Makers of badges, fittings and other small zinc castings need a hot chamber die casting machine that one operator can run. It takes the dies they already own. It holds its own zinc molten, fills and opens the die, and delivers the castings at the operator's side. It runs two shifts a day beside other foundry machines. Spilt metal, oil mist and water spray are normal there. A first die comes with it, for round badges 50 mm across. We expect to sell 120 machines a year.

The dies clamp in 14 mm T-slots and centre on a 100 mm locating ring. Some have their sprue on the die's centre, others 50 mm below it. Die setters also need to reach the sprue side of a mounted die.

| Subject | Target or limit |
|---|---|
| Zinc into the die, per shot | at least 0.8 kg |
| Pressure on the metal | at least 35 MPa |
| Projected area, runners included | up to 120 cm² |
| Dies | 150 to 300 mm thick, up to 300 mm wide |
| Opening, with any die | at least 200 mm |
| Ejection | at least 40 kN over 55 mm |
| Access at the sprue side | at least 170 mm |
| Rate, small castings | at least 300 shots an hour |
| Molten zinc held at 400 to 430 °C | at least 280 kg |
| Life of the load-bearing parts | 10 million shots |
| Guarding | reach distances to ISO 13857; no closing and no shot with a guard open |
| Length × width × height, working | 4.1 × 1.65 × 2.25 m |
| Mass with oil, without zinc | up to 3.7 t |
| Services | 400 V three-phase, 32 A; air 6 bar; water 3 bar; light heating oil |

# The design

**What the metal asks for**

I start at the plunger, because its pressure sets the clamp. A 45 mm plunger has 1590 mm². An 80 mm oil cylinder at 13 MPa pushes with 65.3 kN, so the metal sees 41 MPa. Over 120 cm² that opens the die with 492 kN. I lock with 600 kN, which leaves 22%.

The stroke is 130 mm. The fill ports shut after 17 mm, so 113 mm works and sweeps 180 cm³. About 40 cm³ refills the drained riser and nozzle. The other 140 cm³ is 0.92 kg at 6.6 kg/L. As the melt falls there is more riser to refill. With the melt down at the top of the ports, 78 mm lower, 0.84 kg still arrives.

Thin badges must fill before they freeze. At 1 m/s the 140 cm³ takes 0.09 s, but the shot cylinder then drinks 5 L/s. A pump for that flow at 13 MPa would need 65 kW, and the supply gives 22 kW. So a 16 L accumulator drives the shot, and a 23 cm³ pump on a 7.5 kW motor refills it at 33 L/min.

**Closing 600 kN with a small pump**

A plain clamp cylinder is the simple choice. For 492 kN at 13 MPa it needs 378 cm², and 200 mm of opening then takes 7.6 L. At 33 L/min that is 14 s, while the whole cycle may take 12 s. A double toggle wins. Its 63 mm cylinder uses 0.7 L for 227.5 mm of crosshead travel and opens the platen 225 mm. Locked, the links lie in line and hold without oil.

Four tie bars carry 150 kN each. They are 55 mm thick at 359 mm centres, so 304 mm stays clear for a 300 mm die. Their weakest section is the 47.5 mm relief beside each thread, at 85 MPa. The bars are 42CrMo4, nitrided threads included, because every shot loads them from zero. The 55 mm toggle pins shear at 63 MPa: 300 kN over two sections.

Die thickness is set by moving the rear platen along the bars. Four nuts adjusted one by one would soon share the load unevenly. One sun gear therefore turns all four, driven by an oil motor, over a range of 120 to 325 mm.

**Meeting the nozzle**

Either the furnace or the clamp must move for access. Moving the furnace means starting and stopping an open bath of zinc, and the pump in the melt would have to follow. I move the clamp. Two 50/32 cylinders in the injection frame pull it onto the nozzle with 30.1 kN. The metal pushes the nozzle out of its 24 mm cone end with 18.5 kN, so the seat stays shut. The travel is 200 mm.

The clamp and nozzle slope 5° down toward the furnace. Over the nozzle's 270 mm that is a fall of 24 mm, more than its 10 mm bore, so the metal drains back between shots. A level nozzle would keep a puddle that can freeze.

For the low sprues I raise the clamp, not the furnace. Its cradle stands on four jack screws and two guide posts and rises 50 mm. The platen's opening is drawn out downward by the same amount.

**Heat**

At 300 shots of 0.8 kg, 240 kg of zinc an hour must be melted. At about 270 kJ/kg that is 18 kW before losses. Electric heating would leave too little for the pump, so a 60 kW oil burner heats the pot. Electricity heats only the nozzle and gooseneck. The iron pot holds about 49 L beside the gooseneck, or 320 kg. Its floor rises toward the burner to give the flame room, and a silicon carbide tile keeps the flame off the iron.

**Making 120 a year**

At this number I avoid press tools and permanent moulds. The base and cradle are welded from S235 plate and sections, and their seats are machined after welding. The three platens, crosshead and injection frame are steel castings, since lugs, ears and bosses would take much welding in thick plate. They need draft and machining stock. Links are flame-cut from S355 and bored. Piston rods and toggle pins are turned and ground. Die halves, plunger, sleeve and nozzle are H13, nitrided against the zinc. Guards and cabinets are laser-cut and bent sheet.

I buy the motor, pump, valves, accumulator, burner, sprayer, sensors and switchgear.

The first die makes four badges at once. With runners and overflows they cover about 105 cm².

**Keeping people out**

The two guard doors slide along the machine. An 810 mm hinged door would swing far past the width limit. Coded switches watch both doors, and a monitored valve cuts the clamp's oil when one is open. The shot also needs the die locked and the nozzle seated. Sheets beside the toggle hood leave gaps of 6 mm to the doors.

**Order of assembly**

The base comes first, with the guide posts welded on, then the cradle with its jack screws. The clamp is built aside and set on its ways as a unit. The rails and injection frame follow, and the lined furnace rolls in under the frame. Only then can the gooseneck, plunger and shot cylinder go in. Power unit and hoses come next, then guards, and last the cabinets, which are wired on the bench.

**Check against the brief**

The model that follows doesn't yet have the changes I ask for under zinc per shot and guarding: the longer stroke or higher lowest melt level, the shot's monitored valve, the cover over the die and the tunnel at the chute. All of them must be in it before release.

- Zinc per shot: met with a full pot, missed at the lowest useful melt level. The 0.84 kg there is pure zinc. The usual alloy with 4% aluminium weighs about 6.2 kg/L molten, which gives 0.87 and 0.79 kg against 0.8 kg. The stroke must grow or the lowest level rise.
- Metal pressure: met at full oil pressure, 41 MPa against 35 MPa. I estimate 38 MPa just after the shot, when the accumulator has given up 0.65 L. That leaves 3 MPa for the friction of seals and rings, which has to be measured.
- Projected area: met, 492 kN against 600 kN. At a pin friction of 0.1 I estimate that locking asks 37 kN of the cylinder's 40.5 kN. That is a thin reserve, to be tested.
- Dies: met. 120 to 325 mm thick, 304 mm between bars, T-slots and ring as given, both sprue heights.
- Opening: met, 225 mm.
- Ejection: met, 50 kN over 65 mm from a 70 mm bore.
- Access: met, 200 mm between sprue and nozzle. Only 70 mm of that lies behind the platen, so the sprue is reached through the platen's 100 mm wide opening.
- Rate: to be tested. Clamp, ejector, plunger, recharging and spraying add up to about 9.4 s, which leaves 2.6 s for freezing and valve delays.
- Zinc held: met, 320 kg, or about 300 kg of the alloy. Temperature: to be tested.
- Life: to be tested. The rear bar nuts must turn, so they can't be preloaded, and their M52 threads swing by about ±41 MPa. I estimate a limit of 53 MPa with nitriding, which leaves 29%. Bars of 50 mm with M48 threads would swing by ±49 MPa, and an 8% reserve is too thin for a bar that can throw its nut when it breaks. This is the first thing to put on a fatigue rig, followed by the ejector's two pillars.
- Guarding: no closing with a door open is met by the monitored valve. The shot has no such valve: the safety relay can only cut the controller's outputs, so the shot's interlock is missed. It needs a monitored valve too, in the oil way to the shot piston. This must pass 5 L/s, and what it takes from the plunger's speed has to be worked out. The reach distances are missed. Above the doors, which end at 1.44 m, the die lies open to the sprayer, about 0.4 m from the edge. A lifted chute flap lets an arm within about 0.5 m. Both need a cover or a tunnel before sale. The cover has to let the sprayer travel 200 mm with the clamp and rise 50 mm, and the tunnel has to let a whole shot slide through. Their sizes have to be worked out.
- Size: met, 3.67 × 1.46 × 2.04 m with the clamp raised and drawn back.
- Mass: met by estimate, 3.30 t.
- Services: met for current, about 22 A of 32 A, for air at 6 bar and for light oil. Whether 3 bar drives enough water through cooler, dies and frame has to be worked out.
- Surroundings: not shown. Glands, sensor boxes and main switch are IP65 or better, but cabinets and desk must still prove tight against spray.
- Delivery: a chute at 27.5° leads to the operator's side. That every shot slides out is to be tested.

Full flow at full pressure is 7.2 kW before losses, so the motor is overloaded in short peaks. This stays open: its root mean square load over the cycle has to be worked out before release, and above 7.5 kW it needs a bigger motor. I accept one more trade-off: the furnace rolls out only after the gooseneck has been unbolted and hoisted.

design.py (build123d, millimetres) builds the pieces and their assembly, and ends with product, the parts list, where each made piece names the folder of its shop programs. Its other words: bodies: what moves as one, the first standing still; joins: how the copies of a body hold; joints: a tree, each at 0 in the pose drawn; stops: copies that meet at the end of a range; loops: pins that close a linkage; couples: gears, screws, belts and cables; cables: drawn only; order: each copy with the way it comes from, and how far; show: about six seconds of the product at work; carries: the load of its use; yearly: how many are made in a year; spec: the ratings, loads, sizes and flows of such a product; drives: what moves each axis; tools: tool points with their payload; harnesses: wires and cables with their ends, holds and runs, cut to length; fills: oil, gas, sand, potting or vacuum in a vessel, not drawn; tolerances: datums, sizes and fits that matter, by piece. Part 1 of 14:

FILE: design.py
"""Hot chamber die casting machine, 600 kN. x = 0 is the injection frame's furnace face, y = 0 the centre line."""

import math
from functools import cache

from build123d import *


X, Y, Z = Vector(1, 0, 0), Vector(0, 1, 0), Vector(0, 0, 1)
CUT, BOTH, HERE = Mode.SUBTRACT, (-1, 1), (Location(),)
LOW, HIGH = (Align.CENTER, Align.CENTER, Align.MIN), (Align.CENTER, Align.CENTER, Align.MAX)
BACK = Rot(0, 180, 0)
AT = {}  # the places of each piece's copies


def facing(point, way, across=None):
    """A place whose z points along way."""
    return Location(Plane(point, across or (Y if abs(way.X) > 0.9 else X), way))


def xyz(point):
    return [round(v, 4) for v in (point.position if isinstance(point, Location) else point)]


def both_sides(x, y, z):
    """A place on the operator's side, y from the centre line, and its twin, turned round, at the rear."""
    return [Pos(x, -y, z), Pos(x, y, z) * Rot(0, 0, 180)]


def grid(dx, dy, z=0):
    return [Pos(i * dx / 2, j * dy / 2, z) for i in (BOTH if dx else (0,)) for j in (BOTH if dy else (0,))]


def ring(d, count, z=0, start=45):
    return [Rot(0, 0, start + 360 * k / count) * Pos(d / 2, 0, z) for k in range(count)]


def on(places, spots):
    return [place * spot for place in places for spot in spots]


def sin(a):
    return math.sin(math.radians(a))


def cos(a):
    return math.cos(math.radians(a))


def tan(a):
    return math.tan(math.radians(a))


def listed(names):
    return [name.strip() for name in names.split(",")]


def copies(names):
    """Every copy of each piece named; 'Shoe-1' is one copy and 'Shoe-1..4' a run of them."""
    found = []
    for name, _, run in (entry.partition("-") for entry in listed(names)):
        first, _, last = (run or f"1..{len(AT[name])}").partition("..")
        found += [f"{name}-{k}" for k in range(int(first), int(last or first) + 1)]
    return found


def placed(names):
    return [AT[name][int(number) - 1] for name, number in (copy.split("-") for copy in copies(names))]


def under(names, owner, z=0):
    """The places of these copies, each moved by z along its axis, as the piece owner sees them."""
    return [AT[owner][0].inverse() * place * Pos(0, 0, z) for place in placed(names)]


# ---- Ratings
OIL_MPA, LOCK_N, SHOT_N, EJECT_N = 13, 600000, 65000, 50000
OPENING, DIE_MIN, DIE_MAX = 225, 120, 325
SHOT_STROKE, EJECT_STROKE, TRAVERSE, SHOT_OFFSET = 130, 65, 200, 50
PLAY = 0.06  # of running fits, off the shaft
PRESS, PIN_PRESS = 0.08, 0.03  # the interference of bushes and of pins, on the shaft
CLOSE = 0.06  # a bronze bush is bored this much over size, for it closes as much when it is pressed in
STOCK, DRAFT = 4, 1  # of castings
SHEET, GUARD_T = 1.5, 2

# ---- Standard parts by thread
CLEAR = {4: 4.5, 5: 5.5, 6: 6.6, 8: 9, 10: 11, 12: 13.5, 16: 17.5, 20: 22}
PITCH = {4: 0.7, 5: 0.8, 6: 1, 8: 1.25, 10: 1.5, 12: 1.75, 16: 2, 20: 2.5, 24: 3}
CAP_HEAD = {4: 7, 5: 8.5, 6: 10, 8: 13, 10: 16, 12: 18, 16: 24}
BUTTON_HEAD = {4: (7.6, 2.2), 5: (9.5, 2.75), 6: (10.5, 3.3), 8: (14, 4.4)}
FLATS = {6: 10, 8: 13, 10: 16, 12: 18, 16: 24, 20: 30, 24: 36}
BOLT_HEAD = {6: 4, 8: 5.3, 10: 6.4, 12: 7.5, 16: 10}
NUT_H = {6: 5.2, 8: 6.8, 10: 8.4, 12: 10.8, 16: 14.8, 20: 18, 24: 21.5}
COUNTERBORE = {6: 11, 8: 14, 10: 18, 12: 20, 16: 26}
G14, G38, G12, G34, G1, UNF78 = 13.157, 16.66, 20.96, 26.44, 33.25, 22.23  # ISO 228 pipe threads, and 7/8-14 UNF
PITCH |= {G14: 1.337, G38: 1.337, G12: 1.814, G34: 1.814, G1: 2.309, UNF78: 1.814}
FINE = 2  # pitch of the piston rods' threads
CORD, CORD_DEEP, CORD_W = 2.5, 2, 3.4  # O-rings and their grooves
GLAND_HOLE, GLAND_L, GLAND_TIP, STUD_L, STUD_FLANGE, STUD_HOLE, LUG_T = 20.5, 9, 20, 16, 0.8, 8, 4  # LUG_T: of bought units that hang on weld studs
GLANDS, GROMMET_HOLE = {"Small gland": 7, "Cabinet gland": 12.5}, 14  # M20x1.5: the bore of each seal, drawn tight
RING_T, ENTRY_DEEP = 1, 24  # of an earth wire's ring terminal; how far the terminals of a bought unit lie behind its wall

# ---- Ports, and what screws into them
HOSE = {10: (G38, 12, 22, 17), 12: (G12, 14, 27, 20), 19: (G34, 16, 32, 28), 25: (G1, 18, 41, 36)}  # bore: thread, its length, spanner size, outside of the hose
HOSE_FITTINGS = {  # bore, height of an elbow's outlet
    "Hose end DN10": (10, 0), "Hose elbow DN10": (10, 22), "Long hose elbow DN10": (10, 68), "Hose end DN12": (12, 0),
    "Hose end DN19": (19, 0), "Hose elbow DN19": (19, 32), "Hose end DN25": (25, 0), "Hose elbow DN25": (25, 41),
}
FITTINGS = {  # thread, pitch, length of the stud, outlet
    **{name: (HOSE[dn][0], PITCH[HOSE[dn][0]], HOSE[dn][1], facing((2.2 * HOSE[dn][2], 0, rise), X) if rise else Pos(0, 0, 2 * HOSE[dn][2])) for name, (dn, rise) in HOSE_FITTINGS.items()},
    "Pipe fitting": (G14, PITCH[G14], 10, Pos(0, 0, 24)), "Large pipe fitting": (G38, PITCH[G38], 12, None),
    "Plug": (G14, PITCH[G14], 10, None), "Large plug": (G38, PITCH[G38], 12, None),
    "Test point": (G14, PITCH[G14], 10, Pos(0, 0, 36)), "Hose tail": (G14, PITCH[G14], 10, Pos(0, 0, 28)), "Pressure transmitter": (G14, PITCH[G14], 10, Pos(0, 0, 62)),
    "Elbow tail": (G14, PITCH[G14], 8, facing((30, 0, 12), X)),
    "Oil elbow": (8, 1, 6, facing((16, 0, 7), X)), "Grease nipple": (8, 1, 6, None),
    **dict.fromkeys(("Relief valve", "Dump valve", "Bleed valve", "Check valve"), (UNF78, PITCH[UNF78], 12, None)),
    "Shot throttle": (30, 1.5, 26, None), "Fast shot valve": (36, 2, 20, None),
}
FITTING_H = 12  # where a pipe ends in its fitting
CAVITY_ROOM, CAVITY_SEAT, CAVITY_SIDE = (20.4, 24), (15.87, 34), 18.5  # diameters and depths of the two-way cartridge cavity, size 10, and its side port's depth
PORTS, OUTLETS = {}, {}  # by name: the copy that is tapped, its fitting, the mouth, the way behind it, a spot face; the copy and the place where a line starts
STUDS, BUSHED = [], {}  # the copy that a stud is welded to, and what it holds; by name, the copy that a line passes through, and its grommet or gland
GLAND_NUTS = {}  # the copy that each lock nut bears on


def port(name, owner, fitting, mouth, way=None, spot=0):
    """A fitting in a tapped port of owner. Behind it a way of (diameter, depth) is drilled; on a round or cast face it gets a spot face."""
    AT.setdefault(fitting, []).append(mouth)
    PORTS[name] = (copies(owner)[0], copies(fitting)[-1], mouth, way, spot)
    if FITTINGS[fitting][3]:
        OUTLETS[name] = (copies(fitting)[-1], mouth * FITTINGS[fitting][3])


def outlet(name, copy, place):
    """Where a line starts on a copy."""
    OUTLETS[name] = (copies(copy)[0], placed(copy)[0] * place)


def studded(held, owner, spots, high=LUG_T):
    """Weld studs on owner, with nuts that hold a copy at this height."""
    for place in on(placed(held)[:1], spots):
        AT.setdefault("Weld stud", []).append(place)
        AT.setdefault("Stud nut", []).append(place * Pos(0, 0, high))
        STUDS.append((copies(owner)[0], copies(held)[0]))


def earthed(name, owner, place):
    """A stud of its own for an earth wire, masked from the paint; the ring terminal lies between its flange and its nut."""
    AT.setdefault("Weld stud", []).append(place)
    AT.setdefault("Stud nut", []).append(place * Pos(0, 0, STUD_FLANGE + RING_T))
    STUDS.append((copies(owner)[0], name))
    outlet(name, copies("Weld stud")[-1], facing((0, 0, STUD_FLANGE), X, Z))


def bushed(name, owner, mouth, kind="Grommet", wall=0):
    """A line's way through a wall of owner. A gland in a thin wall has a lock nut behind it."""
    AT.setdefault(kind, []).append(mouth)
    BUSHED[name] = (copies(owner)[0], copies(kind)[-1])
    if wall:
        AT.setdefault("Gland nut", []).append(mouth * BACK * Pos(0, 0, wall))
        GLAND_NUTS[copies("Gland nut")[-1]] = copies(owner)[0]


# ---- Base: a weldment, whose one-off plates keep the machine's x and z
BASE_L, BASE_Y, BED_X, BED_Z = 2670, 362, -2140, 560
SILL_H, SILL_W, SILL_T = 100, 48, 6
BEAM, BEAM_T, BEAM_R, WALL_T = 100, 6, 10, 8
LEG_L, LEG_IN, LEG_OUT, LEG_Z, CHEEK_T, LEG_CAP_T, LEG_KNEE = 208, 302, 405, 860, 15, 25, 135
POST_W, POST_T, TANK_X, TANK_FLOOR_Z, LID_Z = 100, 32, -1226, 20, 548
WALL_Y, COPE = BASE_Y - 4, 75
SILL_IN, BEAM_IN, BEAM_Z, TANK_Y, LEG_W = BASE_Y - SILL_W, BASE_Y - BEAM, BED_Z - BEAM, BASE_Y - POST_T, LEG_OUT - LEG_IN
FOOT_X, POCKET, FOOT_Y = (-2224, -1164, -100), 184, 341
CHUTE_X0, CHUTE_X1, CHUTE_Z, CHUTE_SLOPE, CHUTE_BACK, CHUTE_T, BULKHEAD_T = -961, -560, 171, 27.5, 200, 3, 6
CHUTE_W, FLAP_L, FLAP_T, FLAP_PIN, FLAP_LEAN = CHUTE_X1 - CHUTE_X0, 277, 0.8, 8, 16  # the flap weighs 0.3 kg, so that one shot of 0.26 kg swings it clear
FLOOR_TIE_T, MOTOR_PLATE_T, MOTOR_PLATE_L, ARM, ARM_T, ARM_R, ARM_L, ARM_X = 30, 12, 460, 40, 5, 7, 248, (-2650, -2163)
POWER_X = -2425  # middle of the motor, its housing and the switch cabinet
MANHOLE = facing((-1680, TANK_Y, 280), Y)
MANHOLE_D, MANHOLE_RIM, MANHOLE_CIRCLE = 240, 300, 272

AT["Front sill"], AT["Rear sill"] = [Pos(0, -BASE_Y, 0)], [Pos(0, BASE_Y, 0)]
AT["Pocket rib"] = [p for x in FOOT_X for s in BOTH if x + s * POCKET / 2 < -CHEEK_T for p in both_sides(x + s * POCKET / 2, BASE_Y, SILL_T)]
AT["Levelling nut"] = [Pos(x, s * FOOT_Y, SILL_T) for x in FOOT_X for s in BOTH]
AT["Levelling bolt"] = [Pos(x, s * FOOT_Y, 50) for x in FOOT_X for s in BOTH]
AT["Floor tie"] = [Pos(-LEG_L / 2, 0, 0)]
AT["Motor plate"] = [Pos(POWER_X, 0, SILL_H)]
AT["Tank floor"] = [Pos(0, 0, TANK_FLOOR_Z)]
AT["Tank end"], AT["Tank partition"] = [Pos(BED_X, 0, 0)], [Pos(TANK_X - WALL_T, 0, 0)]
AT["Tank baffle"] = [Pos(-1520, 0, TANK_FLOOR_Z + WALL_T)]
AT["Tank front"], AT["Tank rear"] = [Pos(0, -TANK_Y, 0)], [Pos(0, TANK_Y - WALL_T, 0)]
AT["Tank lid"] = [Pos(0, 0, LID_Z)]
AT["Wall post"] = [p for x in (BED_X + POST_W / 2, TANK_X - POST_W / 2) for p in both_sides(x, BASE_Y, SILL_H)]
AT["Gauge post"] = [AT["Wall post"].pop(0)]
AT["Front wall"], AT["Rear wall"] = [Pos(0, -WALL_Y, 0)], [Pos(0, WALL_Y - WALL_T, 0)]
AT["Bulkhead"] = [Pos(CHUTE_X0 - BULKHEAD_T, 0, SILL_H), Pos(CHUTE_X1, 0, SILL_H)]
AT["Chute"] = [Pos(CHUTE_X0, WALL_T - WALL_Y, CHUTE_Z)]
AT["Front beam"], AT["Rear beam"] = [[Pos(BED_X, s * (BASE_Y - BEAM / 2), BED_Z - BEAM / 2)] for s in BOTH]
AT["Cross beam"] = [Pos(x, 0, BED_Z - BEAM / 2) for x in (-1060, -400)]
AT["Leg end plate"] = both_sides(-CHEEK_T / 2, LEG_IN, 0)
AT["Leg cheek"] = both_sides(CHEEK_T / 2 - LEG_L, LEG_IN, 0)
AT["Leg face"] = AT["Leg back"] = both_sides(-LEG_L / 2, LEG_IN, 0)
AT["Leg cap"] = both_sides(-LEG_L / 2, LEG_IN, LEG_Z)
AT["Leg gusset"] = [Pos(-LEG_L, s * 344, BED_Z) for s in BOTH]
AT["Housing arm"] = [Pos(x, -SILL_IN - SILL_T, SILL_H - SILL_T - ARM / 2) for x in ARM_X]
AT["Chute flap"] = [Pos(CHUTE_X0 + CHUTE_W / 2, -270, 446) * Rot(-FLAP_LEAN, 0, 0)]
AT["Chute flap rod"] = on(AT["Chute flap"], [Rot(0, 90, 0)])
AT["Flap strip"] = on(AT["Chute flap"], [facing((0, FLAP_PIN / 2 + 0.2 + FLAP_T, -FLAP_L / 2), Y)])
AT["Flap screw"] = on(AT["Flap strip"], [facing((x, 0, -FLAP_T), -Z) for x in (-160, 0, 160)])
AT["Drop sensor"] = [facing((-850, -325, BEAM_Z), -Z)]
AT["Manhole gasket"], AT["Manhole cover"] = [MANHOLE], [MANHOLE * Pos(0, 0, 2)]
AT["Manhole bolt"] = on([MANHOLE], ring(MANHOLE_CIRCLE, 8, 2 + WALL_T))

# ---- Power unit: IEC 132M B5 motor, SAE A vane pump and ISO 4401 valves
MOTOR_P, MOTOR_LA, MOTOR_BOLTS, MOTOR_HOLE, MOTOR_N, MOTOR_T = 300, 14, 265, 15, 230, 4
MOTOR_D, MOTOR_E, MOTOR_F, MOTOR_GA, MOTOR_KEY, MOTOR_AC, MOTOR_LB, MOTOR_AD, MOTOR_BOX = 38, 80, 10, 41, 70, 258, 425, 188, 120
PUMP_SPIGOT, PUMP_SP, PUMP_BOLTS, PUMP_FT, PUMP_D, PUMP_E, PUMP_KEY, PUMP_BW, PUMP_L, PUMP_ZP = 82.55, 6.3, 106.4, 11, 15.88, 32, 3.97, 96, 130, 81
MOTOR_Z, BELL_L, BELL_T = 290, 135, 15
BELL_FOOT = MOTOR_Z - SILL_H - MOTOR_PLATE_T
MOTOR = facing((POWER_X, -80, MOTOR_Z), Y, -X)
NG6 = dict(size=(65, 46, 46), coil=(45, 74), screw=5, port=7.5, bolts=[(-20.25, 15.5), (20.25, 16.25), (20.25, -16.25), (-20.25, -15.5)], ports=[(1.25, -10.4), (-7.55, 0), (1.25, 10.4), (9.95, 0)])
NG10 = dict(size=(92, 70, 68), coil=(63, 102), screw=6, port=11, bolts=[(-27, 23), (27, 23), (27, -23), (-27, -23)], ports=[(0, 16.7), (-10.3, 1.6), (-23.8, -9.5), (10.3, 1.6), (23.8, -9.5)])
MANIFOLD_W, MANIFOLD_L, MANIFOLD_H, VALVE_PITCH, SANDWICH_H, GALLERY_D, GALLERY_Z, FEED_LEAN, NEAR_Z, FAR_Z = 100, 440, 100, 60, 40, 14, -70, 10.5, -21, -50
CIRCUITS = {  # the manifold's stations from the front: the side of their ports, and the lines on A and B
    "unloading": (0, None, None), "clamp": (-1, "open", "close"), "die height": (-1, "thinner", "thicker"),
    "ejector": (-1, "retract", "eject"), "traverse": (1, "seat", "withdraw"), "accumulator": (1, None, "charge"),
}
P_X, T_X = [NG6["ports"][0][0] - s * GALLERY_Z * tan(FEED_LEAN) for s in BOTH]  # pressure and tank galleries
INLET_Y, SPILL_Y, SOCKET_L, SWITCHED_L, STACK_SCREW = MANIFOLD_L / 2 - 30, 20 - MANIFOLD_L / 2, 24, 60, 125
MANIFOLD = Pos(-2015, 0, LID_Z + MANIFOLD_H)
STATIONS = {name: MANIFOLD * Pos(0, VALVE_PITCH * (k - (len(CIRCUITS) - 1) / 2), 0) for k, name in enumerate(CIRCUITS)}

AT["Motor housing"] = AT["Motor shaft"] = AT["Bell housing"] = AT["Jaw coupling"] = [MOTOR]
AT["Pump housing"] = AT["Pump shaft"] = [MOTOR * facing((0, 0, BELL_L), -Z, Y)]
AT["Coupling screw"] = on([MOTOR], [facing((0, MOTOR_GA - MOTOR_D / 2 + 12, 50), Y), facing((PUMP_D / 2 + 1.8 + 12, 0, 114), X)])
AT["Motor bolt"] = on([MOTOR * Rot(180, 0, 0)], ring(MOTOR_BOLTS, 4, MOTOR_LA))
AT["Pump bolt"] = on([AT["Pump housing"][0] * Rot(0, 180, 0)], grid(PUMP_BOLTS, 0, PUMP_FT))
AT["Bell foot bolt"] = on([MOTOR * facing((0, BELL_T - BELL_FOOT, 80), Y)], grid(320, 70))
# Suction and returns reach 95 and more under the lowest oil in the level gauge
DIP_D, DIP_WALL, DIP_CORNERS, DIP_THREAD, SUCTION_LEAN = 33, 3, [(0, 0, 0), (100, 0, 0), (100, 0, -220)], 20, 55
SUCTION, STRAINER_L, STRAINER_THREAD = facing((BED_X, MOTOR.position.Y + BELL_L + PUMP_ZP, MOTOR_Z), -X), 122, 16
AT["Dip pipe"] = [Pos(SUCTION.position + X * WALL_T) * Rot(-SUCTION_LEAN, 0, 0)]
AT["Suction strainer"] = on(AT["Dip pipe"], [Pos(*DIP_CORNERS[-1])])
AT["Return filter"], AT["Filler breather"] = [facing((-1150, WALL_Y, 330), Y)], [Pos(-1880, -205, LID_Z)]
AT["Filter bolt"] = on(AT["Return filter"], [Pos(s * 30, -42, 5) for s in BOTH])
AT["Large tank socket"], AT["Tank socket"] = [facing((-1460, TANK_Y, 135), Y), SUCTION], [facing((x, TANK_Y, z), Y) for x, z in ((-1460, 325), (-1420, 385))]
AT["Dip pipe"] += [Pos(socket.position - Y * WALL_T) * Rot(0, 0, -90) for socket in AT["Tank socket"]]
AT["Valve manifold"] = [MANIFOLD]
AT["Manifold screw"] = on([MANIFOLD], grid(72, 4 * VALVE_PITCH, -13))
STACKS = {  # the sandwich valves under each station's valve, from below
    "unloading": "Low pressure valve",  # one coil gives 130 bar; the other 25 bar, at which the die closes until its faces meet
    "clamp": "Creep valve, Guard valve",  # 40 mm/s before each end of the stroke; no oil while a door is open
    "die height": "Throttle valve, Reducing valve",  # 0.5 mm/s, 50 bar
    "ejector": "Throttle valve, Reducing valve",  # set to suit the die
    "traverse": "Throttle valve, Pilot check valve",  # 30 mm/s; the nozzle stays seated while the pump idles
    "accumulator": "Reducing valve",  # sets the shot pressure, 130 bar at most
}
VALVE_SEATS = dict(STATIONS)
for circuit, names in STACKS.items():
    for name in listed(names):
        AT.setdefault(name, []).append(VALVE_SEATS[circuit])
        VALVE_SEATS[circuit] = VALVE_SEATS[circuit] * Pos(0, 0, SANDWICH_H)
AT["Unloading valve body"] = [VALVE_SEATS["unloading"]]
AT["Valve body"] = list(VALVE_SEATS.values())[1:]
VALVE_BOLTS = [Pos(*b, 0.75 * NG6["size"][2]) for b in NG6["bolts"]]
AT["Sandwich screw"], AT["Stack screw"] = [on(placed(names), VALVE_BOLTS) for names in ("Unloading valve body, Valve body-5", "Valve body-1..4")]
AT["Oil cooler"] = [facing((-640, WALL_Y, 280), Y)]
AT["Cooler bolt"] = on(AT["Oil cooler"], grid(350, 150, 5))
AT["Oil level gauge"] = [facing((BED_X + POST_W / 2, -BASE_Y, 326), -Y)]
AT["Gauge bracket"] = [Pos(BED_X, -275, BED_Z)]
AT["System gauge"] = AT["System gauge dial"] = on(AT["Gauge bracket"], [facing((-8, -WALL_T, 46), -Y), facing((18, -WALL_T, 126), -Y)])
AT["Gauge adaptor"] = on(AT["System gauge"], [BACK * Pos(0, 0, WALL_T)])
AT["Triple hose clamp"] = [facing((-1835, BASE_Y - BEAM / 2, BED_Z), Z, Y)] + [facing((x, BASE_Y, 484), Y) for x in (-1300, -550)]
LEVEL_C, CLAMP_PITCH, ADAPTOR_L = 76, 21, 28

for name, s, fitting, d in (("pump suction", -1, "Hose end DN25", 25), ("pump pressure", 1, "Hose end DN12", 13)):
    port(name, "Pump housing", fitting, AT["Pump housing"][0] * facing((0, s * PUMP_BW / 2, -PUMP_ZP), Y * s), (d, PUMP_BW / 2))
port("strainer", "Large tank socket-2", "Hose end DN25", SUCTION * Pos(0, 0, SOCKET_L))
port("tank drain", "Tank end", "Large plug", facing((BED_X, 0, TANK_FLOOR_Z + 22), -X))
port("pressure", "Valve manifold", "Hose end DN12", MANIFOLD * facing((-MANIFOLD_W / 2, INLET_Y, GALLERY_Z), -X), (11, MANIFOLD_W / 2 + P_X))
port("tank", "Valve manifold", "Hose end DN19", MANIFOLD * facing((T_X, MANIFOLD_L / 2, GALLERY_Z), Y), (GALLERY_D, MANIFOLD_L / 2 - SPILL_Y + 6))
port("relief", "Valve manifold", "Relief valve", MANIFOLD * facing((P_X, -MANIFOLD_L / 2, GALLERY_Z), -Y), (GALLERY_D, MANIFOLD_L / 2 + INLET_Y + 7))  # set to 130 bar
port("spill", "Valve manifold", "Plug", MANIFOLD * facing((MANIFOLD_W / 2, SPILL_Y, GALLERY_Z), X), (7, MANIFOLD_W / 2 - P_X))
port("system test", "Valve manifold", "Test point", MANIFOLD * facing((-MANIFOLD_W / 2, -170, GALLERY_Z), -X), (7, MANIFOLD_W / 2 + P_X))
port("clamp test", "Valve manifold", "Test point", STATIONS["clamp"] * facing((MANIFOLD_W / 2, 0, FAR_Z), X), (7, MANIFOLD_W / 2))
WORK_LINES = [  # name, station, side, the valve port's x, the line's depth
    (name, STATIONS[circuit], side, x, NEAR_Z if x * side > 0 else FAR_Z) for circuit, (side, *names) in CIRCUITS.items() for name, (x, _) in zip(names, NG6["ports"][1::2]) if name
]
for name, station, side, x, z in WORK_LINES:
    port(name, "Valve manifold", "Hose end DN10", station * facing((side * MANIFOLD_W / 2, 0, z), X * side), (7, MANIFOLD_W / 2 - side * x))
for name, s in (("in", 1), ("out", -1)):
    port(f"cooler {name}", "Oil cooler", "Hose elbow DN19", AT["Oil cooler"][0] * facing((s * 125, -78, 70), -Y, Z * (s + 1) / 4 - X), (19, 78))
    port(f"filter {name}", "Return filter", "Hose end DN19", AT["Return filter"][0] * facing((s * 48, 0, 60), X * s), (19, 48))
for name, socket, fitting in (("exhaust return", "Large tank socket", "Hose elbow DN25"), ("filter return", "Tank socket-1", "Hose elbow DN19"), ("shot return", "Tank socket-2", "Hose elbow DN19")):
    port(name, socket, fitting, placed(socket)[0] * Pos(0, 0, SOCKET_L))
for name, copy in zip(("system gauge", "clamp gauge"), copies("Gauge adaptor")):
    OUTLETS[name] = (copy, placed(copy)[0] * Pos(0, 0, ADAPTOR_L))

# ---- Water, air, release agent and fuel
WATER, WATER_D, WATER_BORE, WATER_L, WATER_THREAD, COCK_PITCH, COCKS, COCKS_OPEN, COCK_L, COCK_DEEP, COCK_STUD = Pos(-400, -405, 78), 42, 35, 377, 16, 58, 6, 4, 44, 10, 11
PIPE_SOCKET, SOCKET_FACE = (20, 20), 33  # across and long; from the pipe's axis
COCK_LEAN = 12  # so that the levers pass each other
MAIN_X, WATER_MAIN_D, WATER_MAIN_BORE, MAIN_PITCH, WATER_HOLE = (WATER.position.X, -525), 50, 30, 70, 22  # supply and return between the sills
RETURNS = listed("front frame, rear frame, cooler, platen, cover die, ejector die")
AGENT_CAN, FUEL_HEAD = (380, 110, 2), 60  # AGENT_CAN: long, across, wall
CAN_TOP, CAN_TEE, CAN_OUTLET = facing((0, AGENT_CAN[1] / 2, AGENT_CAN[1] / 2 + 6), Y), 0, 120

AT["Water main"] = [facing((x, -SILL_IN, SILL_H / 2), Y, -X) for x in MAIN_X]
AT["Water pipe"] = AT["Water elbow"] = [WATER]
AT["Water cap"] = [WATER * Pos(0, 0, WATER_L)]
COCK_SEATS = [WATER * facing((-SOCKET_FACE, 0, 57 + k * COCK_PITCH), -X) for k in range(COCKS)]  # the cocks are set with thread sealant
STANDPIPE_SEAT = WATER * Rot(0, 0, 20) * facing((SOCKET_FACE, 0, 325), X)
AT["Pipe socket"] = on([STANDPIPE_SEAT] + COCK_SEATS, [Pos(0, 0, -PIPE_SOCKET[1])])
AT["Cock body"] = [facing(p.position - X * COCK_L / 2, Vector(0, -cos(COCK_LEAN), -sin(COCK_LEAN)), -X) for p in COCK_SEATS]
AT["Cock handle"] = [p * Rot(0, 0, -90 * (k >= COCKS_OPEN)) for k, p in enumerate(AT["Cock body"])]
AT["Lubricator head"] = AT["Lubricator tank"] = [Pos(-1786, -TANK_Y, 136)]
AT["Air service unit"], AT["Air valve"] = [Pos(-1452, -TANK_Y, 405)], [Pos(-1612, -TANK_Y, 385)]
AT["Air inlet"], AT["Agent can"], AT["Fuel filter"] = [facing((-1030, WALL_Y, 230), Y)], [facing((TANK_X, -40, 240), X)], [facing((-110, LEG_OUT, 250), Y, -X)]

for name, spots in (("Lubricator head", ((-115, 148), (115, 148))), ("Air service unit", ((0, -32), (0, 32))), ("Air valve", ((-30, 0), (30, 0)))):
    studded(name, "Tank front", [facing((x, 0, z), -Y) for x, z in spots])
studded("Agent can", "Tank partition", grid(0, AGENT_CAN[1] + 24))
studded("Fuel filter", "Leg face-2", [Pos(s * 15, 28) for s in BOTH])
for k, name in enumerate(("supply", "return")):
    port(f"water {name}", f"Water main-{k + 1}", "Hose end DN25", AT["Water main"][k] * Pos(0, 0, 2 * SILL_IN + SILL_T))
for k, name in enumerate(RETURNS):
    feed, back = on(AT["Water main"], [facing((0, WATER_MAIN_D / 2 - 2, SILL_IN + MAIN_PITCH * (k - 2.5)), Y)])
    port(f"{name} supply", "Water main-1", "Pipe fitting" if name == "rear frame" else "Plug", feed, spot=23)
    port(f"{name} drain", "Water main-2", "Pipe fitting" if "frame" in name else "Hose tail", back, spot=23)
for k, place in enumerate(AT["Cock body"], 1):
    port(f"cock outlet {k}", f"Cock body-{k}", "Elbow tail" if k <= COCKS_OPEN else "Plug", facing(place.position - X * COCK_L / 2, -X, Y))
port("standpipe", "Pipe socket", "Pipe fitting", STANDPIPE_SEAT)
outlet("standpipe", copies("Pipe fitting")[-1], Pos(0, 0, 2 * FITTING_H))
for name, s in (("in", 1), ("out", -1)):
    port(f"cooler water {name}", "Oil cooler", "Elbow tail", AT["Oil cooler"][0] * facing((270, s * 28, 70), X, -Z), (10, 30))
AIR_PORTS = {  # push-in fittings for 8 tube
    "Air valve": {"air valve in": facing((21, -12, -22), X), "air valve out": facing((0, -26, -32), -Z)},
    "Air service unit": {"air filter": facing((-70, -36, -15), -Z), "air oiler": facing((70, -36, -15), -Z)},
}
for owner, mouths in AIR_PORTS.items():
    for name, mouth in mouths.items():
        outlet(name, f"{owner}-1", mouth * Pos(0, 0, 16))
for name, s in (("in", 1), ("out", -1)):
    port(f"fuel {name}", "Fuel filter", "Hose tail", AT["Fuel filter"][0] * facing((s * FUEL_HEAD / 2, 0, 34), X * s), (8, 20))

# ---- Clamp. Its own frame: origin in the fixed platen's die face, z toward the nozzle, y up, x to the rear
TILT, AXIS_Z, DIE_FACE = 5, 947, 465
CLAMP = Pos(0, 0, AXIS_Z) * Rot(0, TILT, 0) * facing((-DIE_FACE, 0, 0), X)
ALONG, UP = Vector(cos(TILT), 0, -sin(TILT)), Vector(sin(TILT), 0, cos(TILT))
PLATEN_W, PLATEN_H, FIXED_T, MOVING_T, REAR_T = 490, 510, 130, 150, 130
BAR_D, BAR_C, BAR_THREAD, BAR_PITCH, BAR_NUT_L, BAR_BUSH, BAR_SPARE, BAR_WIPER = 55, 359, 52, 3, 55, 62, 112, 7
BAR_KEYWAY = (9, 21, FIXED_T + 32)  # width, floor and start
SLOT_PITCH, SLOT_THROAT, SLOT_HEAD, SLOT_DEEP, RING_D = 90, 14, 23, 23, 100  # T-slot 14, mould ring 100
PLATEN_R, LIFT_C, RECESS, RECESS_DEEP, RECESS_DRAFT = 10, 200, (120, 215, 115), 80, 4  # RECESS: from x, to x, half its height
DIE_T = 300  # the die that is fitted
REAR_LINK, FRONT_LINK, DRIVE_LINK, DRIVE_ARM, DRIVE_ANGLE = 150, 270, 70, 115, 20
REAR_PIVOT, FRONT_PIVOT, CROSS_PIVOT, REAR_LUG, FRONT_LUG = 215, 185, 100, 215, 200
PIN_D, PIN_BUSH, EYE_D, SMALL_PIN, SMALL_BUSH, SMALL_EYE = 55, 63, 80, 25, 32, 46
PIN_FLAT_Z, PIN_FLAT_W, PIN_FLAT_DEEP = 33, 9, 2  # each small pin's set screw stands in a sunk flat
INNER_W, OUTER_W, DRIVE_W, CROSS_W, CROSS_T, SIDE_GAP, KEEPER_T, KEEPER_DEEP = 100, 55, 40, 90, 56, 1, 6, 6
LUG_R, FRONT_FLANKS, REAR_FLANKS, CROSS_EYE, FORK_DEEP, SWING_ANGLE = 39, (9, 13), (DRAFT, 20), 76, 26, 45
STACK, SWING_FLOOR, KEEPER_SLOT = INNER_W / 2 + SIDE_GAP + OUTER_W, SMALL_EYE / 2 + 1, KEEPER_T + 0.5
CROSS_STROKE, GUIDE_D, GUIDE_BUSH, GUIDE_L, STAY_T = 227.5, 36, 45, 355, 25
LOCKED = math.degrees(math.asin((REAR_PIVOT - FRONT_PIVOT) / (REAR_LINK + FRONT_LINK)))
PIN_C = Vector(0, FRONT_PIVOT, -DIE_T - MOVING_T - FRONT_LUG)
PIN_B = PIN_C + Vector(0, sin(LOCKED), -cos(LOCKED)) * FRONT_LINK
PIN_A = PIN_B + Vector(0, sin(LOCKED), -cos(LOCKED)) * REAR_LINK
PIN_D_AT = PIN_A + Vector(0, -sin(LOCKED + DRIVE_ANGLE), cos(LOCKED + DRIVE_ANGLE)) * DRIVE_ARM
PIN_E = Vector(0, CROSS_PIVOT, PIN_D_AT.Z - math.sqrt(DRIVE_LINK**2 - (PIN_D_AT.Y - CROSS_PIVOT) ** 2))
SETS = [CLAMP, CLAMP * Rot(0, 0, 180)]  # upper and lower links
MOVING, REAR = CLAMP * Pos(0, 0, -DIE_T), CLAMP * Pos(0, 0, PIN_A.Z - REAR_LUG)
TAIL = REAR * Pos(0, 0, -REAR_T)
BAR_END = round(PIN_A.Z) - REAR_LUG - REAR_T - (DIE_MAX - DIE_T) - BAR_SPARE
# Clamp and ejector cylinders
CLAMP_BORE, EJECT_BORE, ROD_D, ROD_THREAD, PISTON_L, SPIGOT, CAP_T, TIE_CIRCLE, CYLINDER_D = 63, 70, 36, 24, 40, 10, 35, 102, 130
CLAMP_HEAD, EJECT_HEAD, PILLAR_D, PILLAR_L, PILLAR_C, YOKE_T, YOKE_GAP, PUSH_D, PUSH_C = 60, 65, 30, 110, 170, 25, 15, 20, 90
SEAL_DEEP, SEAL_W, SEAL_SQUEEZE = 5.5, 4.2, 0.7  # piston seal grooves, ISO 7425-1
TIE_THREAD, LEAD_IN = 2.5, 2  # threaded length of a tie rod, in diameters; chamfers that lead a rod through its seals
WIPER_AT, ROD_SEAL_AT, ROD_BUSH_AT, PILOT_L = (3, 8), (12, 20), (24, 44), 12  # depths under a gland's outer face; seal grooves ISO 5597
GLAND_SEATS = [Pos(0, 0, -WIPER_AT[1]), Pos(0, 0, -ROD_SEAL_AT[0]) * BACK, Pos(0, 0, -ROD_BUSH_AT[1])]
EJECT_HEAD_W, EJECT_HEAD_H, YOKE_W, YOKE_H, REGISTER_D, REGISTER_L = 250, 110, 224, 130, 70, 20
CLAMP_BARREL, EJECT_BARREL = [stroke + PISTON_L + 2 * SPIGOT for stroke in (CROSS_STROKE, EJECT_STROKE)]
CLAMP_ROD_L = PIN_E.Z - CROSS_T / 2 - (PIN_A.Z - REAR_LUG - REAR_T - CLAMP_HEAD - SPIGOT)
EJECT_ROD_L = YOKE_GAP + EJECT_HEAD + SPIGOT + EJECT_STROKE
EJECTOR = MOVING * Pos(0, 0, -MOVING_T - PILLAR_L)
# Die height gears
MODULE, NUT_TEETH, SUN_TEETH, PINION_TEETH, GEAR_W, GEAR_NUT_L, RETAINER_T, SUN_BUSH = 3, 36, 133, 18, 30, 60, 20, 140
PINION_Y, SPACER_L = MODULE * (SUN_TEETH + PINION_TEETH) / 2 + 0.3, GEAR_NUT_L + 0.2
GEAR_GUARD_Y, GEAR_GUARD_CORNER, MOTOR_EAR, HOSE_SLOT = PLATEN_H / 2 + 5, 33, 130, (44, 98)  # HOSE_SLOT: width, and reach under the cylinder
ORBIT_SHAFT, ORBIT_FLANGE, KEY_W, KEYWAY_TO, PINION_L = 25, 16, 8, 15.8, 72
BAR_REAR_THREAD, BAR_FRONT_THREAD, BAR_TIP = DIE_MAX - DIE_MIN + BAR_SPARE + 10, BAR_NUT_L + 2, FIXED_T + BAR_NUT_L + 5  # the front thread runs out one pitch inside its nut
BAR_WAIST, WAIST_L, WAIST_R, WAIST_SLOPE = 47.5, 45, 12, 25  # the relief behind each thread: 130 MPa in its radii at 150 kN
# The die: four badges
DIE_W, DIE_FLANGE, DIE_FLANGE_T, HALF_T, RISER_W, BADGE_D, BADGE_T, BADGE_C, SPRUE_D, TIP_R = 240, 300, 20, 90, 35, 50, 2.5, 110, 50, 20
SPREADER_D, SPREADER_SEAT, SPREADER_SHANK = 22, 10, 16
RISER_L, RISER_SINK, PUSH_PLATE_W, PUSH_PLATE_T, PIN_PLATE_T, PIN_PLATE_SINK = DIE_T - 2 * HALF_T - DIE_FLANGE_T, 23, 146, 16, 12, 12
PUSH_L = PILLAR_L - YOKE_GAP - YOKE_T + MOVING_T + DIE_FLANGE_T + 1
PARTING, GUIDE_PIN_C = CLAMP * Pos(0, 0, -HALF_T), DIE_W - 40
RUNNER_W, GATE_L, GATE_T, VENT_T, OVERFLOW_D, FORM_DRAFT, WATER_C, WATER_Z = 10, 3, 0.6, 0.15, 14, 10, 156, 25
BADGE_AT, VENT_W, PIN_HEAD = BADGE_C * cos(45), 8, (8, 10, 5)  # PIN_HEAD: width, centres and depth of the slot for an ejector pin's head
OVERFLOW_AT = BADGE_AT + (BADGE_D + OVERFLOW_D) / 2 + GATE_L
TRAVERSE_C, EAR_0, EAR_1, EAR_SLOT = 586, 40, 100, 24


def meshed(angle, teeth):
    """The turn of a wheel that stands at this angle round the sun gear."""
    return Rot(0, 0, angle + 180 + (180 + angle * SUN_TEETH) / teeth)


AT["Fixed platen"], AT["Moving platen"], AT["Rear platen"] = [CLAMP], [MOVING], [REAR]
AT["Tie bar"] = on([CLAMP], grid(BAR_C, BAR_C))
AT["Tie bar nut"] = on([CLAMP], grid(BAR_C, BAR_C, FIXED_T))
AT["Nut lock screw"] = on(AT["Tie bar nut"], grid(74, 0, BAR_NUT_L - 10))
AT["Key screw"] = on(AT["Tie bar nut"], [facing((0, BAR_KEYWAY[1] + 12, 42), Y)])  # set in a keyway, so that the bar can't turn with its gear nut
AT["Platen bush"] = on([MOVING], grid(BAR_C, BAR_C, BAR_WIPER + 1 - MOVING_T))
AT["Bar wiper"] = on([MOVING, MOVING * Pos(0, 0, -MOVING_T) * BACK], grid(BAR_C, BAR_C, -BAR_WIPER))
AT["Rear link"] = on(SETS, [facing(PIN_A, X, PIN_B - PIN_A)])
AT["Front link"] = on(SETS, [facing(PIN_B + X * s * STACK, X * s, PIN_C - PIN_B) for s in BOTH])
AT["Drive link"] = on(SETS, [facing(PIN_E, X, PIN_D_AT - PIN_E)])
AT["Crosshead"] = [CLAMP * Pos(0, 0, PIN_E.Z)]
AT["Toggle pin"] = on(SETS, [facing(PIN_A, X, -Z), facing(PIN_B, X, PIN_C - PIN_B), facing(PIN_C, X, PIN_B - PIN_C)])
AT["Toggle bush"] = on(AT["Toggle pin"], [Pos(0, 0, -INNER_W / 2)])
AT["Keeper plate"] = on(AT["Toggle pin"], [facing((PIN_D / 2 - 6, 0, s * STACK), Z * s) for s in BOTH])
AT["Keeper bolt"] = on(AT["Keeper plate"], [Pos(18, s * 18, KEEPER_T) for s in BOTH])  # set with thread lock
AT["Link pin"] = on(AT["Rear link"], [Pos(DRIVE_ARM * cos(DRIVE_ANGLE), DRIVE_ARM * sin(DRIVE_ANGLE)) * Rot(0, 0, SWING_ANGLE)])
AT["Crosshead pin"] = on(SETS, [facing(PIN_E, X, -Z)])
AT["Drive link bush"] = on(AT["Drive link"], [Pos(0, 0, -DRIVE_W / 2), Pos(DRIVE_LINK, 0, -DRIVE_W / 2) * Rot(0, 0, 180)])
AT["Pin set screw"] = on(AT["Link pin"] + AT["Crosshead pin"], [facing((0, SMALL_PIN / 2 - PIN_FLAT_DEEP + 12, PIN_FLAT_Z), Y)])  # set with thread lock
AT["Guide rod"] = on([REAR], grid(BAR_C, 0))
AT["Guide rod stay"] = on([REAR], grid(BAR_C, 0, GUIDE_L))
AT["Stay bush"] = on(AT["Guide rod stay"], grid(0, BAR_C))
AT["Guide rod nut"] = on([REAR], grid(BAR_C, 0, GUIDE_L + STAY_T))
AT["Crosshead bush"] = on(AT["Crosshead"], grid(BAR_C, 0, -CROSS_T / 2))
AT["Crosshead nut"] = on(AT["Crosshead"], [Pos(0, 0, CROSS_T / 2)])
AT["Clamp cylinder head"], AT["Clamp barrel"] = [TAIL], [TAIL * Pos(0, 0, -CLAMP_HEAD - CLAMP_BARREL)]
AT["Clamp cylinder cap"] = AT["Clamp barrel"]
AT["Clamp piston"] = AT["Clamp piston rod"] = [TAIL * Pos(0, 0, -CLAMP_HEAD - SPIGOT)]
AT["Clamp piston seal"] = on(AT["Clamp piston"], [Pos(0, 0, -PISTON_L / 2)])
AT["Clamp tie rod"] = on([TAIL * BACK], ring(TIE_CIRCLE, 4))
AT["Clamp tie nut"] = on([TAIL * BACK], ring(TIE_CIRCLE, 4, CLAMP_HEAD + CLAMP_BARREL + CAP_T))
AT["Gear nut"] = [TAIL * p * meshed(math.degrees(math.atan2(p.position.Y, p.position.X)), NUT_TEETH) for p in grid(BAR_C, BAR_C)]
AT["Sun gear"] = [TAIL * Pos(0, 0, -0.2)]
AT["Sun gear bush"] = on(AT["Sun gear"], [Pos(0, 0, -GEAR_W)])
AT["Pinion"] = AT["Orbit motor shaft"] = [TAIL * Pos(0, PINION_Y, -0.5) * meshed(90, PINION_TEETH)]
AT["Pinion screw"] = on(AT["Pinion"], [facing((15.5 + 12, 0, -46), X)])
AT["Retainer spacer"] = on([TAIL * BACK], grid(450, 180) + grid(180, 460))
AT["Retainer plate"] = [TAIL * BACK * Pos(0, 0, SPACER_L)]
AT["Retainer screw"] = on(AT["Retainer spacer"], [Pos(0, 0, SPACER_L + RETAINER_T)])
AT["Gear guard"] = on(AT["Retainer plate"], ring(0, 2, start=0))
AT["Gear guard screw"] = on(AT["Gear guard"], [facing((PLATEN_W / 2 + GUARD_T, s * 190, RETAINER_T / 2), X) for s in BOTH])
AT["Orbit motor"] = on(AT["Retainer plate"], [Pos(0, PINION_Y, RETAINER_T)])
AT["Orbit motor screw"] = on(AT["Orbit motor"], grid(PUMP_BOLTS, 0, ORBIT_FLANGE))
AT["Ejector pillar"] = on([EJECTOR], grid(PILLAR_C, 0))
AT["Pillar nut"] = on([EJECTOR * BACK], grid(PILLAR_C, 0, EJECT_HEAD))
AT["Ejector head"], AT["Ejector barrel"] = [EJECTOR], [EJECTOR * Pos(0, 0, -EJECT_HEAD - EJECT_BARREL)]
AT["Ejector cap"] = AT["Ejector barrel"]
AT["Ejector piston"] = AT["Ejector piston rod"] = [EJECTOR * Pos(0, 0, YOKE_GAP - EJECT_ROD_L)]
AT["Ejector piston seal"] = on(AT["Ejector piston"], [Pos(0, 0, -PISTON_L / 2)])
AT["Ejector tie rod"] = on([EJECTOR * BACK], ring(TIE_CIRCLE, 4, EJECT_HEAD))
AT["Ejector tie nut"] = on([EJECTOR * BACK], ring(TIE_CIRCLE, 4, EJECT_HEAD + EJECT_BARREL + CAP_T))
AT["Ejector yoke"] = [EJECTOR * Pos(0, 0, YOKE_GAP)]
AT["Yoke bush"] = on(AT["Ejector yoke"], grid(PILLAR_C, 0))
AT["Push rod"] = on(AT["Ejector yoke"], grid(0, PUSH_C, YOKE_T))
AT["Push rod nut"] = on([AT["Ejector yoke"][0] * BACK], grid(0, PUSH_C))
AT["Cover die"] = AT["Sprue bush"] = [CLAMP]
AT["Ejector die"] = AT["Spreader"] = [PARTING]
AT["Die guide pin"] = on([PARTING], grid(GUIDE_PIN_C, GUIDE_PIN_C))
AT["Die back plate"] = [MOVING]
AT["Die riser"] = on([MOVING], grid(DIE_W - RISER_W, 0, DIE_FLANGE_T))
AT["Die screw"] = on([MOVING * BACK], grid(DIE_W - RISER_W, 50, -13))
AT["Riser screw"] = on([MOVING * BACK], grid(DIE_W - RISER_W, 110, -DIE_FLANGE_T - RISER_SINK))
AT["Die push plate"] = [MOVING * Pos(0, 0, DIE_FLANGE_T + 1)]
AT["Die pin plate"] = on(AT["Die push plate"], [Pos(0, 0, PUSH_PLATE_T)])
AT["Pin plate screw"] = on([AT["Die push plate"][0] * BACK], grid(120, 180, -PIN_PLATE_SINK))
AT["Ejector pin"] = on(AT["Die pin plate"], grid(BADGE_C, BADGE_C) + grid(40, 40))  # under badges and runners
AT["T nut"] = on([CLAMP * BACK, MOVING], grid(DIE_FLANGE - 30, 2 * SLOT_PITCH))

AT["Die clamp screw"] = on(AT["T nut"], [Pos(0, 0, DIE_FLANGE_T)])
CLAMP_GLAND = TAIL * Pos(0, 0, REGISTER_L)
AT["Rod wiper"], AT["Rod seal"], AT["Rod bush"] = [on([CLAMP_GLAND, EJECTOR], [seat]) for seat in GLAND_SEATS]
for name, long in (("Clamp", CLAMP_BARREL), ("Ejector", EJECT_BARREL)):
    AT[f"{name} barrel ring"] = on(AT[f"{name} barrel"], [Pos(0, 0, long - SPIGOT / 2), Pos(0, 0, SPIGOT / 2)])
AT["Rod ring"] = on(placed("Clamp piston, Ejector piston"), [Pos(0, 0, -PILOT_L / 2)])

port("clamp head", "Clamp cylinder head", "Hose elbow DN10", TAIL * facing((0, -CYLINDER_D / 2 - 8, -45), -Y, -Z), (11, CYLINDER_D / 2 - 10), 26)
port("clamp cap", "Clamp cylinder cap", "Hose end DN10", AT["Clamp cylinder cap"][0] * facing((0, 2 - CYLINDER_D / 2, -CAP_T / 2), -Y), (11, CYLINDER_D / 2 - 2), 26)
port("ejector head", "Ejector head", "Hose elbow DN10", EJECTOR * facing((0, EJECT_HEAD_H / 2, -51), Y), (11, EJECT_HEAD_H / 2 - 18))
port("ejector cap", "Ejector cap", "Hose elbow DN10", AT["Ejector cap"][0] * facing((0, 2 - CYLINDER_D / 2, -CAP_T / 2), -Y, Z), (11, CYLINDER_D / 2 - 2), 26)
for name, s in (("front", 1), ("rear", -1)):
    port(f"motor {name}", "Orbit motor", "Hose elbow DN10", AT["Orbit motor"][0] * facing((s * 17, -50, 55), -Y, X * s + Z))
for half, middle in (("Cover die", PARTING * Pos(0, 0, WATER_Z)), ("Ejector die", PARTING * Pos(0, 0, -WATER_Z))):
    for name, s in (("in", -1), ("out", 1)):
        port(f"{half.lower()} water {name}", half, "Hose tail", middle * facing((DIE_W / 2, s * WATER_C / 2, 0), X), (9, (DIE_W + WATER_C) / 2))
    port(f"{half.lower()} cross way", half, "Plug", middle * facing((-WATER_C / 2, DIE_W / 2, 0), Y), (11, (DIE_W + WATER_C) / 2 + 6))
for level, y in (("upper", 80), ("lower", -SHOT_OFFSET - 80)):
    port(f"{level} platen water in", "Fixed platen", "Hose tail", CLAMP * facing((-PLATEN_W / 2, y, 70), -X), (11, PLATEN_W))
    port(f"{level} platen water out", "Fixed platen", "Hose tail", CLAMP * facing((PLATEN_W / 2, y, 70), X))

SHOE_T, SHOE_X, STRIP_T, STRIP_W, STRIP_Y, CRADLE_T, WAY_0, WAY_1 = 10, 205, 10, 80, 215, 20, -1660, 140
CRADLE_X0, CRADLE_X1, CRADLE_Z, CRADLE_IN, CRADLE_OUT, WEB_Y, FLANGE_W = -1790, -340, 600, 180, 320, 200, 80
JACK_X, JACK_Y, JACK_D, JACK_L, JACK_HEAD, PAD_T, GUIDE_POST_X, GUIDE_POST_D = (-1750, -380), 290, 24, 111, 10, 12, -1000, 36
JACK_SLACK, JACK_TURN = 720, 360 * SHOT_OFFSET / PITCH[JACK_D]  # degrees that a lock nut is slackened, and run up under the raised cradle
SUNK, SHOE_OIL_X, GIB_L, GIB_T, GIB_SEAT, GIB_PLAY = 0.8, 190, 110, 27, 14, 0.15  # SUNK: of screw heads under a sliding face
WAY = -PLATEN_H / 2 - SHOE_T  # the sliding face
UNDER_WAY = WAY - STRIP_T - CRADLE_T
HOOD_Y, HOOD_ARM, HOOD_ARM_Z = 320, 20, (-1600, -720)
SOLES = [CLAMP * Pos(0, 0, FIXED_T / 2), MOVING * Pos(0, 0, -MOVING_T / 2), REAR * Pos(0, 0, -REAR_T / 2)]

AT["Shoe"] = on(SOLES, [facing((s * SHOE_X, -PLATEN_H / 2, 0), -Y, X * s) for s in BOTH])
AT["Shoe screw"] = on(AT["Shoe"], grid(0, 70, SHOE_T - SUNK))
AT["Gib"] = on(SOLES[::2], [facing((s * PLATEN_W / 2, WAY, 0), X * s, Z * -s) for s in BOTH])
AT["Gib screw"] = on(AT["Gib"], [Pos(s * 35, 32, GIB_SEAT) for s in BOTH])
AT["Jack pad"] = [Pos(x, s * JACK_Y, BED_Z) for x in JACK_X for s in BOTH]
AT["Jack screw"] = on(AT["Jack pad"], [Pos(0, 0, PAD_T)])
AT["Jack lock nut"] = on(AT["Jack pad"], [Pos(0, 0, CRADLE_Z - BED_Z) * BACK])
AT["Jack pin"] = on(AT["Jack pad"], [facing((8, -20, PAD_T / 2), Y)])
AT["Cradle post"] = [Pos(GUIDE_POST_X, s * JACK_Y, BED_Z) for s in BOTH]
POST_STUD = (20, 30)  # thread and length
AT["Post collar"] = on(AT["Cradle post"], [Pos(0, 0, CRADLE_Z - BED_Z + CRADLE_T + SHOT_OFFSET)])
AT["Post nut"] = on(AT["Post collar"], [Pos(0, 0, 8)])
AT["Cradle foot"] = [Pos(0, -CRADLE_IN, CRADLE_Z + CRADLE_T / 2), Pos(0, CRADLE_IN, CRADLE_Z + CRADLE_T / 2) * Rot(180, 0, 0)]
AT["Cradle web"] = [Pos(0, s * WEB_Y, 0) for s in BOTH]
AT["Cradle flange"] = [CLAMP * Pos(s * WEB_Y, UNDER_WAY + CRADLE_T / 2, 0) * Rot(0, 0, 90 + 90 * s) for s in BOTH]
AT["Cradle rib"] = [p for x in (-1650, -1280, -750) for p in both_sides(x, WEB_Y + CRADLE_T / 2, CRADLE_Z + CRADLE_T)]
AT["Cradle tie"] = [Pos(x, 0, CRADLE_Z + CRADLE_T) for x in (-1760, -1100, -420)]
AT["Wear strip"] = [CLAMP * facing((s * STRIP_Y, WAY, (WAY_0 + WAY_1) / 2), Y, X * s) for s in BOTH]
AT["Wear strip screw"] = on(AT["Wear strip"], [Pos(12, 340 * (k - 2.5), -SUNK) for k in range(6)])
AT["Hood arm"] = [CLAMP * facing((s * (HOOD_Y - 2), UNDER_WAY - HOOD_ARM / 2, z), X * s) for s in BOTH for z in HOOD_ARM_Z]

# ---- Central lubrication and limit sensors of the clamp
OIL_WAY, OIL_HOLE, OIL_GROOVE, OUTLET_PITCH, DISTRIBUTOR = 5, 3, 4, 14, (30, 90, 20)
SENSOR_D, SENSOR_L, SENSOR_THREAD, SENSOR_GAP, SENSOR_RAIL_W, SENSOR_RAIL_T, SENSOR_FOOT = 18, 56, 46, 3, 44, 5, 40
SENSOR_LEAD, EJECT_LEAD = 1, 10  # a sensor switches as its target's edge passes its axis, this far from the stroke's end; the second is for the ejector's way out
SENSOR_SET = 6  # each way in its slot
TRANSDUCER, TRANSDUCER_AT, MAGNET_GAP, MAGNET_SCREWS = (390, 36, 21), (30, 42), 3, (27, 28)  # MAGNET_SCREWS: from the guide rod, and apart

AT["Oil distributor"] = on([SOLES[2], SOLES[1]], [facing((0, PLATEN_H / 2, 0), Y)])
AT["Distributor screw"] = on(AT["Oil distributor"], [Pos(s * 9, s * 36, DISTRIBUTOR[2] / 2) for s in BOTH])
AT["Triple hose clamp"].append(SOLES[2] * facing((PLATEN_W / 2, -130, 0), X, Z))
for platen_name, copy in zip(("rear", "moving"), copies("Oil distributor")):
    for side, s in (("front", -1), ("back", 1)):
        for k in range(4):
            OUTLETS[f"{platen_name} oil {side} {k + 1}"] = (copy, placed(copy)[0] * facing((s * (DISTRIBUTOR[0] / 2 + 14), OUTLET_PITCH * (1.5 - k), 10), X * s))
    for end, s in (("in", 1), ("on", -1)):
        OUTLETS[f"{platen_name} oil {end}"] = (copy, placed(copy)[0] * facing((-16, s * (DISTRIBUTOR[1] / 2 + 6), 10), -X))
for copy, heading in zip(copies("Toggle pin"), (0, 0, 180) * 2):
    port(f"{copy.lower()} oil", copy, "Oil elbow", placed(copy)[0] * Pos(0, 0, STACK + KEEPER_T + 8) * Rot(0, 0, heading), (OIL_WAY, STACK + KEEPER_T + 11))
for copy in copies("Crosshead pin"):
    port(f"{copy.lower()} oil", copy, "Oil elbow", placed(copy)[0] * Pos(0, 0, CROSS_W / 2) * Rot(0, 0, -45), (OIL_WAY, CROSS_W / 2 + 3))
for side, s in (("front", -1), ("back", 1)):
    for level, k in (("upper", 1), ("lower", -1)):
        port(f"{level} {side} bush oil", "Moving platen", "Oil elbow", SOLES[1] * facing((s * PLATEN_W / 2, k * BAR_C / 2, 0), X * s), (OIL_WAY, 40))
        port(f"{level} {side} gear nut grease", "Rear platen", "Grease nipple", TAIL * facing((s * PLATEN_W / 2, k * BAR_C / 2, 45), X * s), (OIL_WAY, 45))  # along the thread to the nut's face and teeth
    port(f"{side} guide oil", "Crosshead", "Oil elbow", AT["Crosshead"][0] * facing((s * BAR_C / 2, CROSS_EYE / 2 - 2, 0), Y, X * -s), (OIL_WAY, 18), 14)
    port(f"{side} shoe oil", "Rear platen", "Oil elbow", REAR * facing((s * SHOE_OIL_X, 15 - PLATEN_H / 2, 0), Z, X * s + Y), (OIL_WAY, REAR_T / 2 + 3))
    port(f"{side} shoe grease", "Fixed platen", "Grease nipple", CLAMP * Pos(s * SHOE_OIL_X, 15 - PLATEN_H / 2, FIXED_T), (OIL_WAY, FIXED_T / 2 + 3))

AT["Clamp sensor rail"], AT["Ejector sensor rail"] = [REAR * facing((PLATEN_W / 2, 0, 0), X, Z)], [EJECTOR * facing((-EJECT_HEAD_W / 2, 0, 0), -X, Z)]
AT["Height sensor bracket"] = on(AT["Retainer plate"], [Pos(-BAR_C / 2, BAR_C / 2 - 50, RETAINER_T)])
AT["Nozzle sensor bracket"] = [Pos(-440, CRADLE_OUT - 3, CRADLE_Z + CRADLE_T)]
CROSS_AT, BAR_OUT = PIN_E.Z - PIN_A.Z + REAR_LUG, BAR_SPARE - GEAR_NUT_L - RETAINER_T
SENSORS = {  # places in the face toward the target, and how far that is
    "Clamp sensor rail": ([Pos(CROSS_AT + CROSS_T / 2 - SENSOR_LEAD, 0), Pos(CROSS_AT - CROSS_STROKE - CROSS_T / 2 + SENSOR_LEAD, 0)], (PLATEN_W - BAR_C - CROSS_EYE) / 2),  # locked, open
    "Ejector sensor rail": ([Pos(YOKE_GAP + SENSOR_LEAD, 0), Pos(YOKE_GAP + YOKE_T + EJECT_STROKE - EJECT_LEAD, 0)], (EJECT_HEAD_W - YOKE_W) / 2),  # back, out
    "Height sensor bracket": ([facing((0, 0, BAR_OUT + z), -Y) for z in (0, DIE_MAX - DIE_MIN)], 50 - BAR_THREAD / 2),  # thickest, thinnest
    "Nozzle sensor bracket": ([facing((73, -SENSOR_RAIL_T, 95), Y)], CRADLE_OUT - 3 - SENSOR_RAIL_T - PLATEN_W / 2 - GIB_T),  # seated: at the gib's front edge
}
AT["Limit sensor"] = [AT[name][0] * hole * Pos(0, 0, SENSOR_GAP - far) * BACK for name, (spots, far) in SENSORS.items() for hole in spots]
SENSOR_SEATS = [AT[name][0] * hole for name, (spots, _) in SENSORS.items() for hole in spots]
AT["Sensor nut"] = on(SENSOR_SEATS, [BACK]) + on(SENSOR_SEATS, [Pos(0, 0, SENSOR_RAIL_T)])
AT["Sensor rail screw"] = (
    on(placed("Clamp sensor rail, Ejector sensor rail"), [Pos(x, 0, SENSOR_RAIL_T) for x in (-15, -50)])
    + on(placed("Height sensor bracket, Nozzle sensor bracket"), [Pos(s * 15, 10 - SENSOR_FOOT, SENSOR_RAIL_T) for s in BOTH])
)
# The transducer gives the controller its change-over points, in mm of crosshead travel from lock: creep and 25 bar from 80, 130 bar from 28, where the die's faces
# are 0.1 apart, and creep from 205 on opening. A crosshead that stalls between 80 and 28 is drawn back. The shot needs both the transducer and the "locked" sensor.
AT["Stroke transducer"] = on(AT["Clamp sensor rail"], [Pos(*TRANSDUCER_AT)])
AT["Transducer screw"] = on(AT["Stroke transducer"], [Pos(x, 0, SENSOR_RAIL_T) for x in (50, 305)])
AT["Position magnet"] = on(AT["Crosshead"], [Pos(BAR_C / 2 + MAGNET_SCREWS[0], 0, CROSS_T / 2)])
AT["Magnet screw"] = on(AT["Position magnet"], grid(0, MAGNET_SCREWS[1], LUG_T))

# ---- Sprayer
SPRAY_STROKE, SPRAY_POST_D, SPRAY_POST_L, SPRAY_ARM_D, SPRAY_ARM_Y, SPRAY_OFFSET, SPRAY_POST_Z, SPRAY_Z = 250, 28, 345, 25, 578, 30, 100, -240
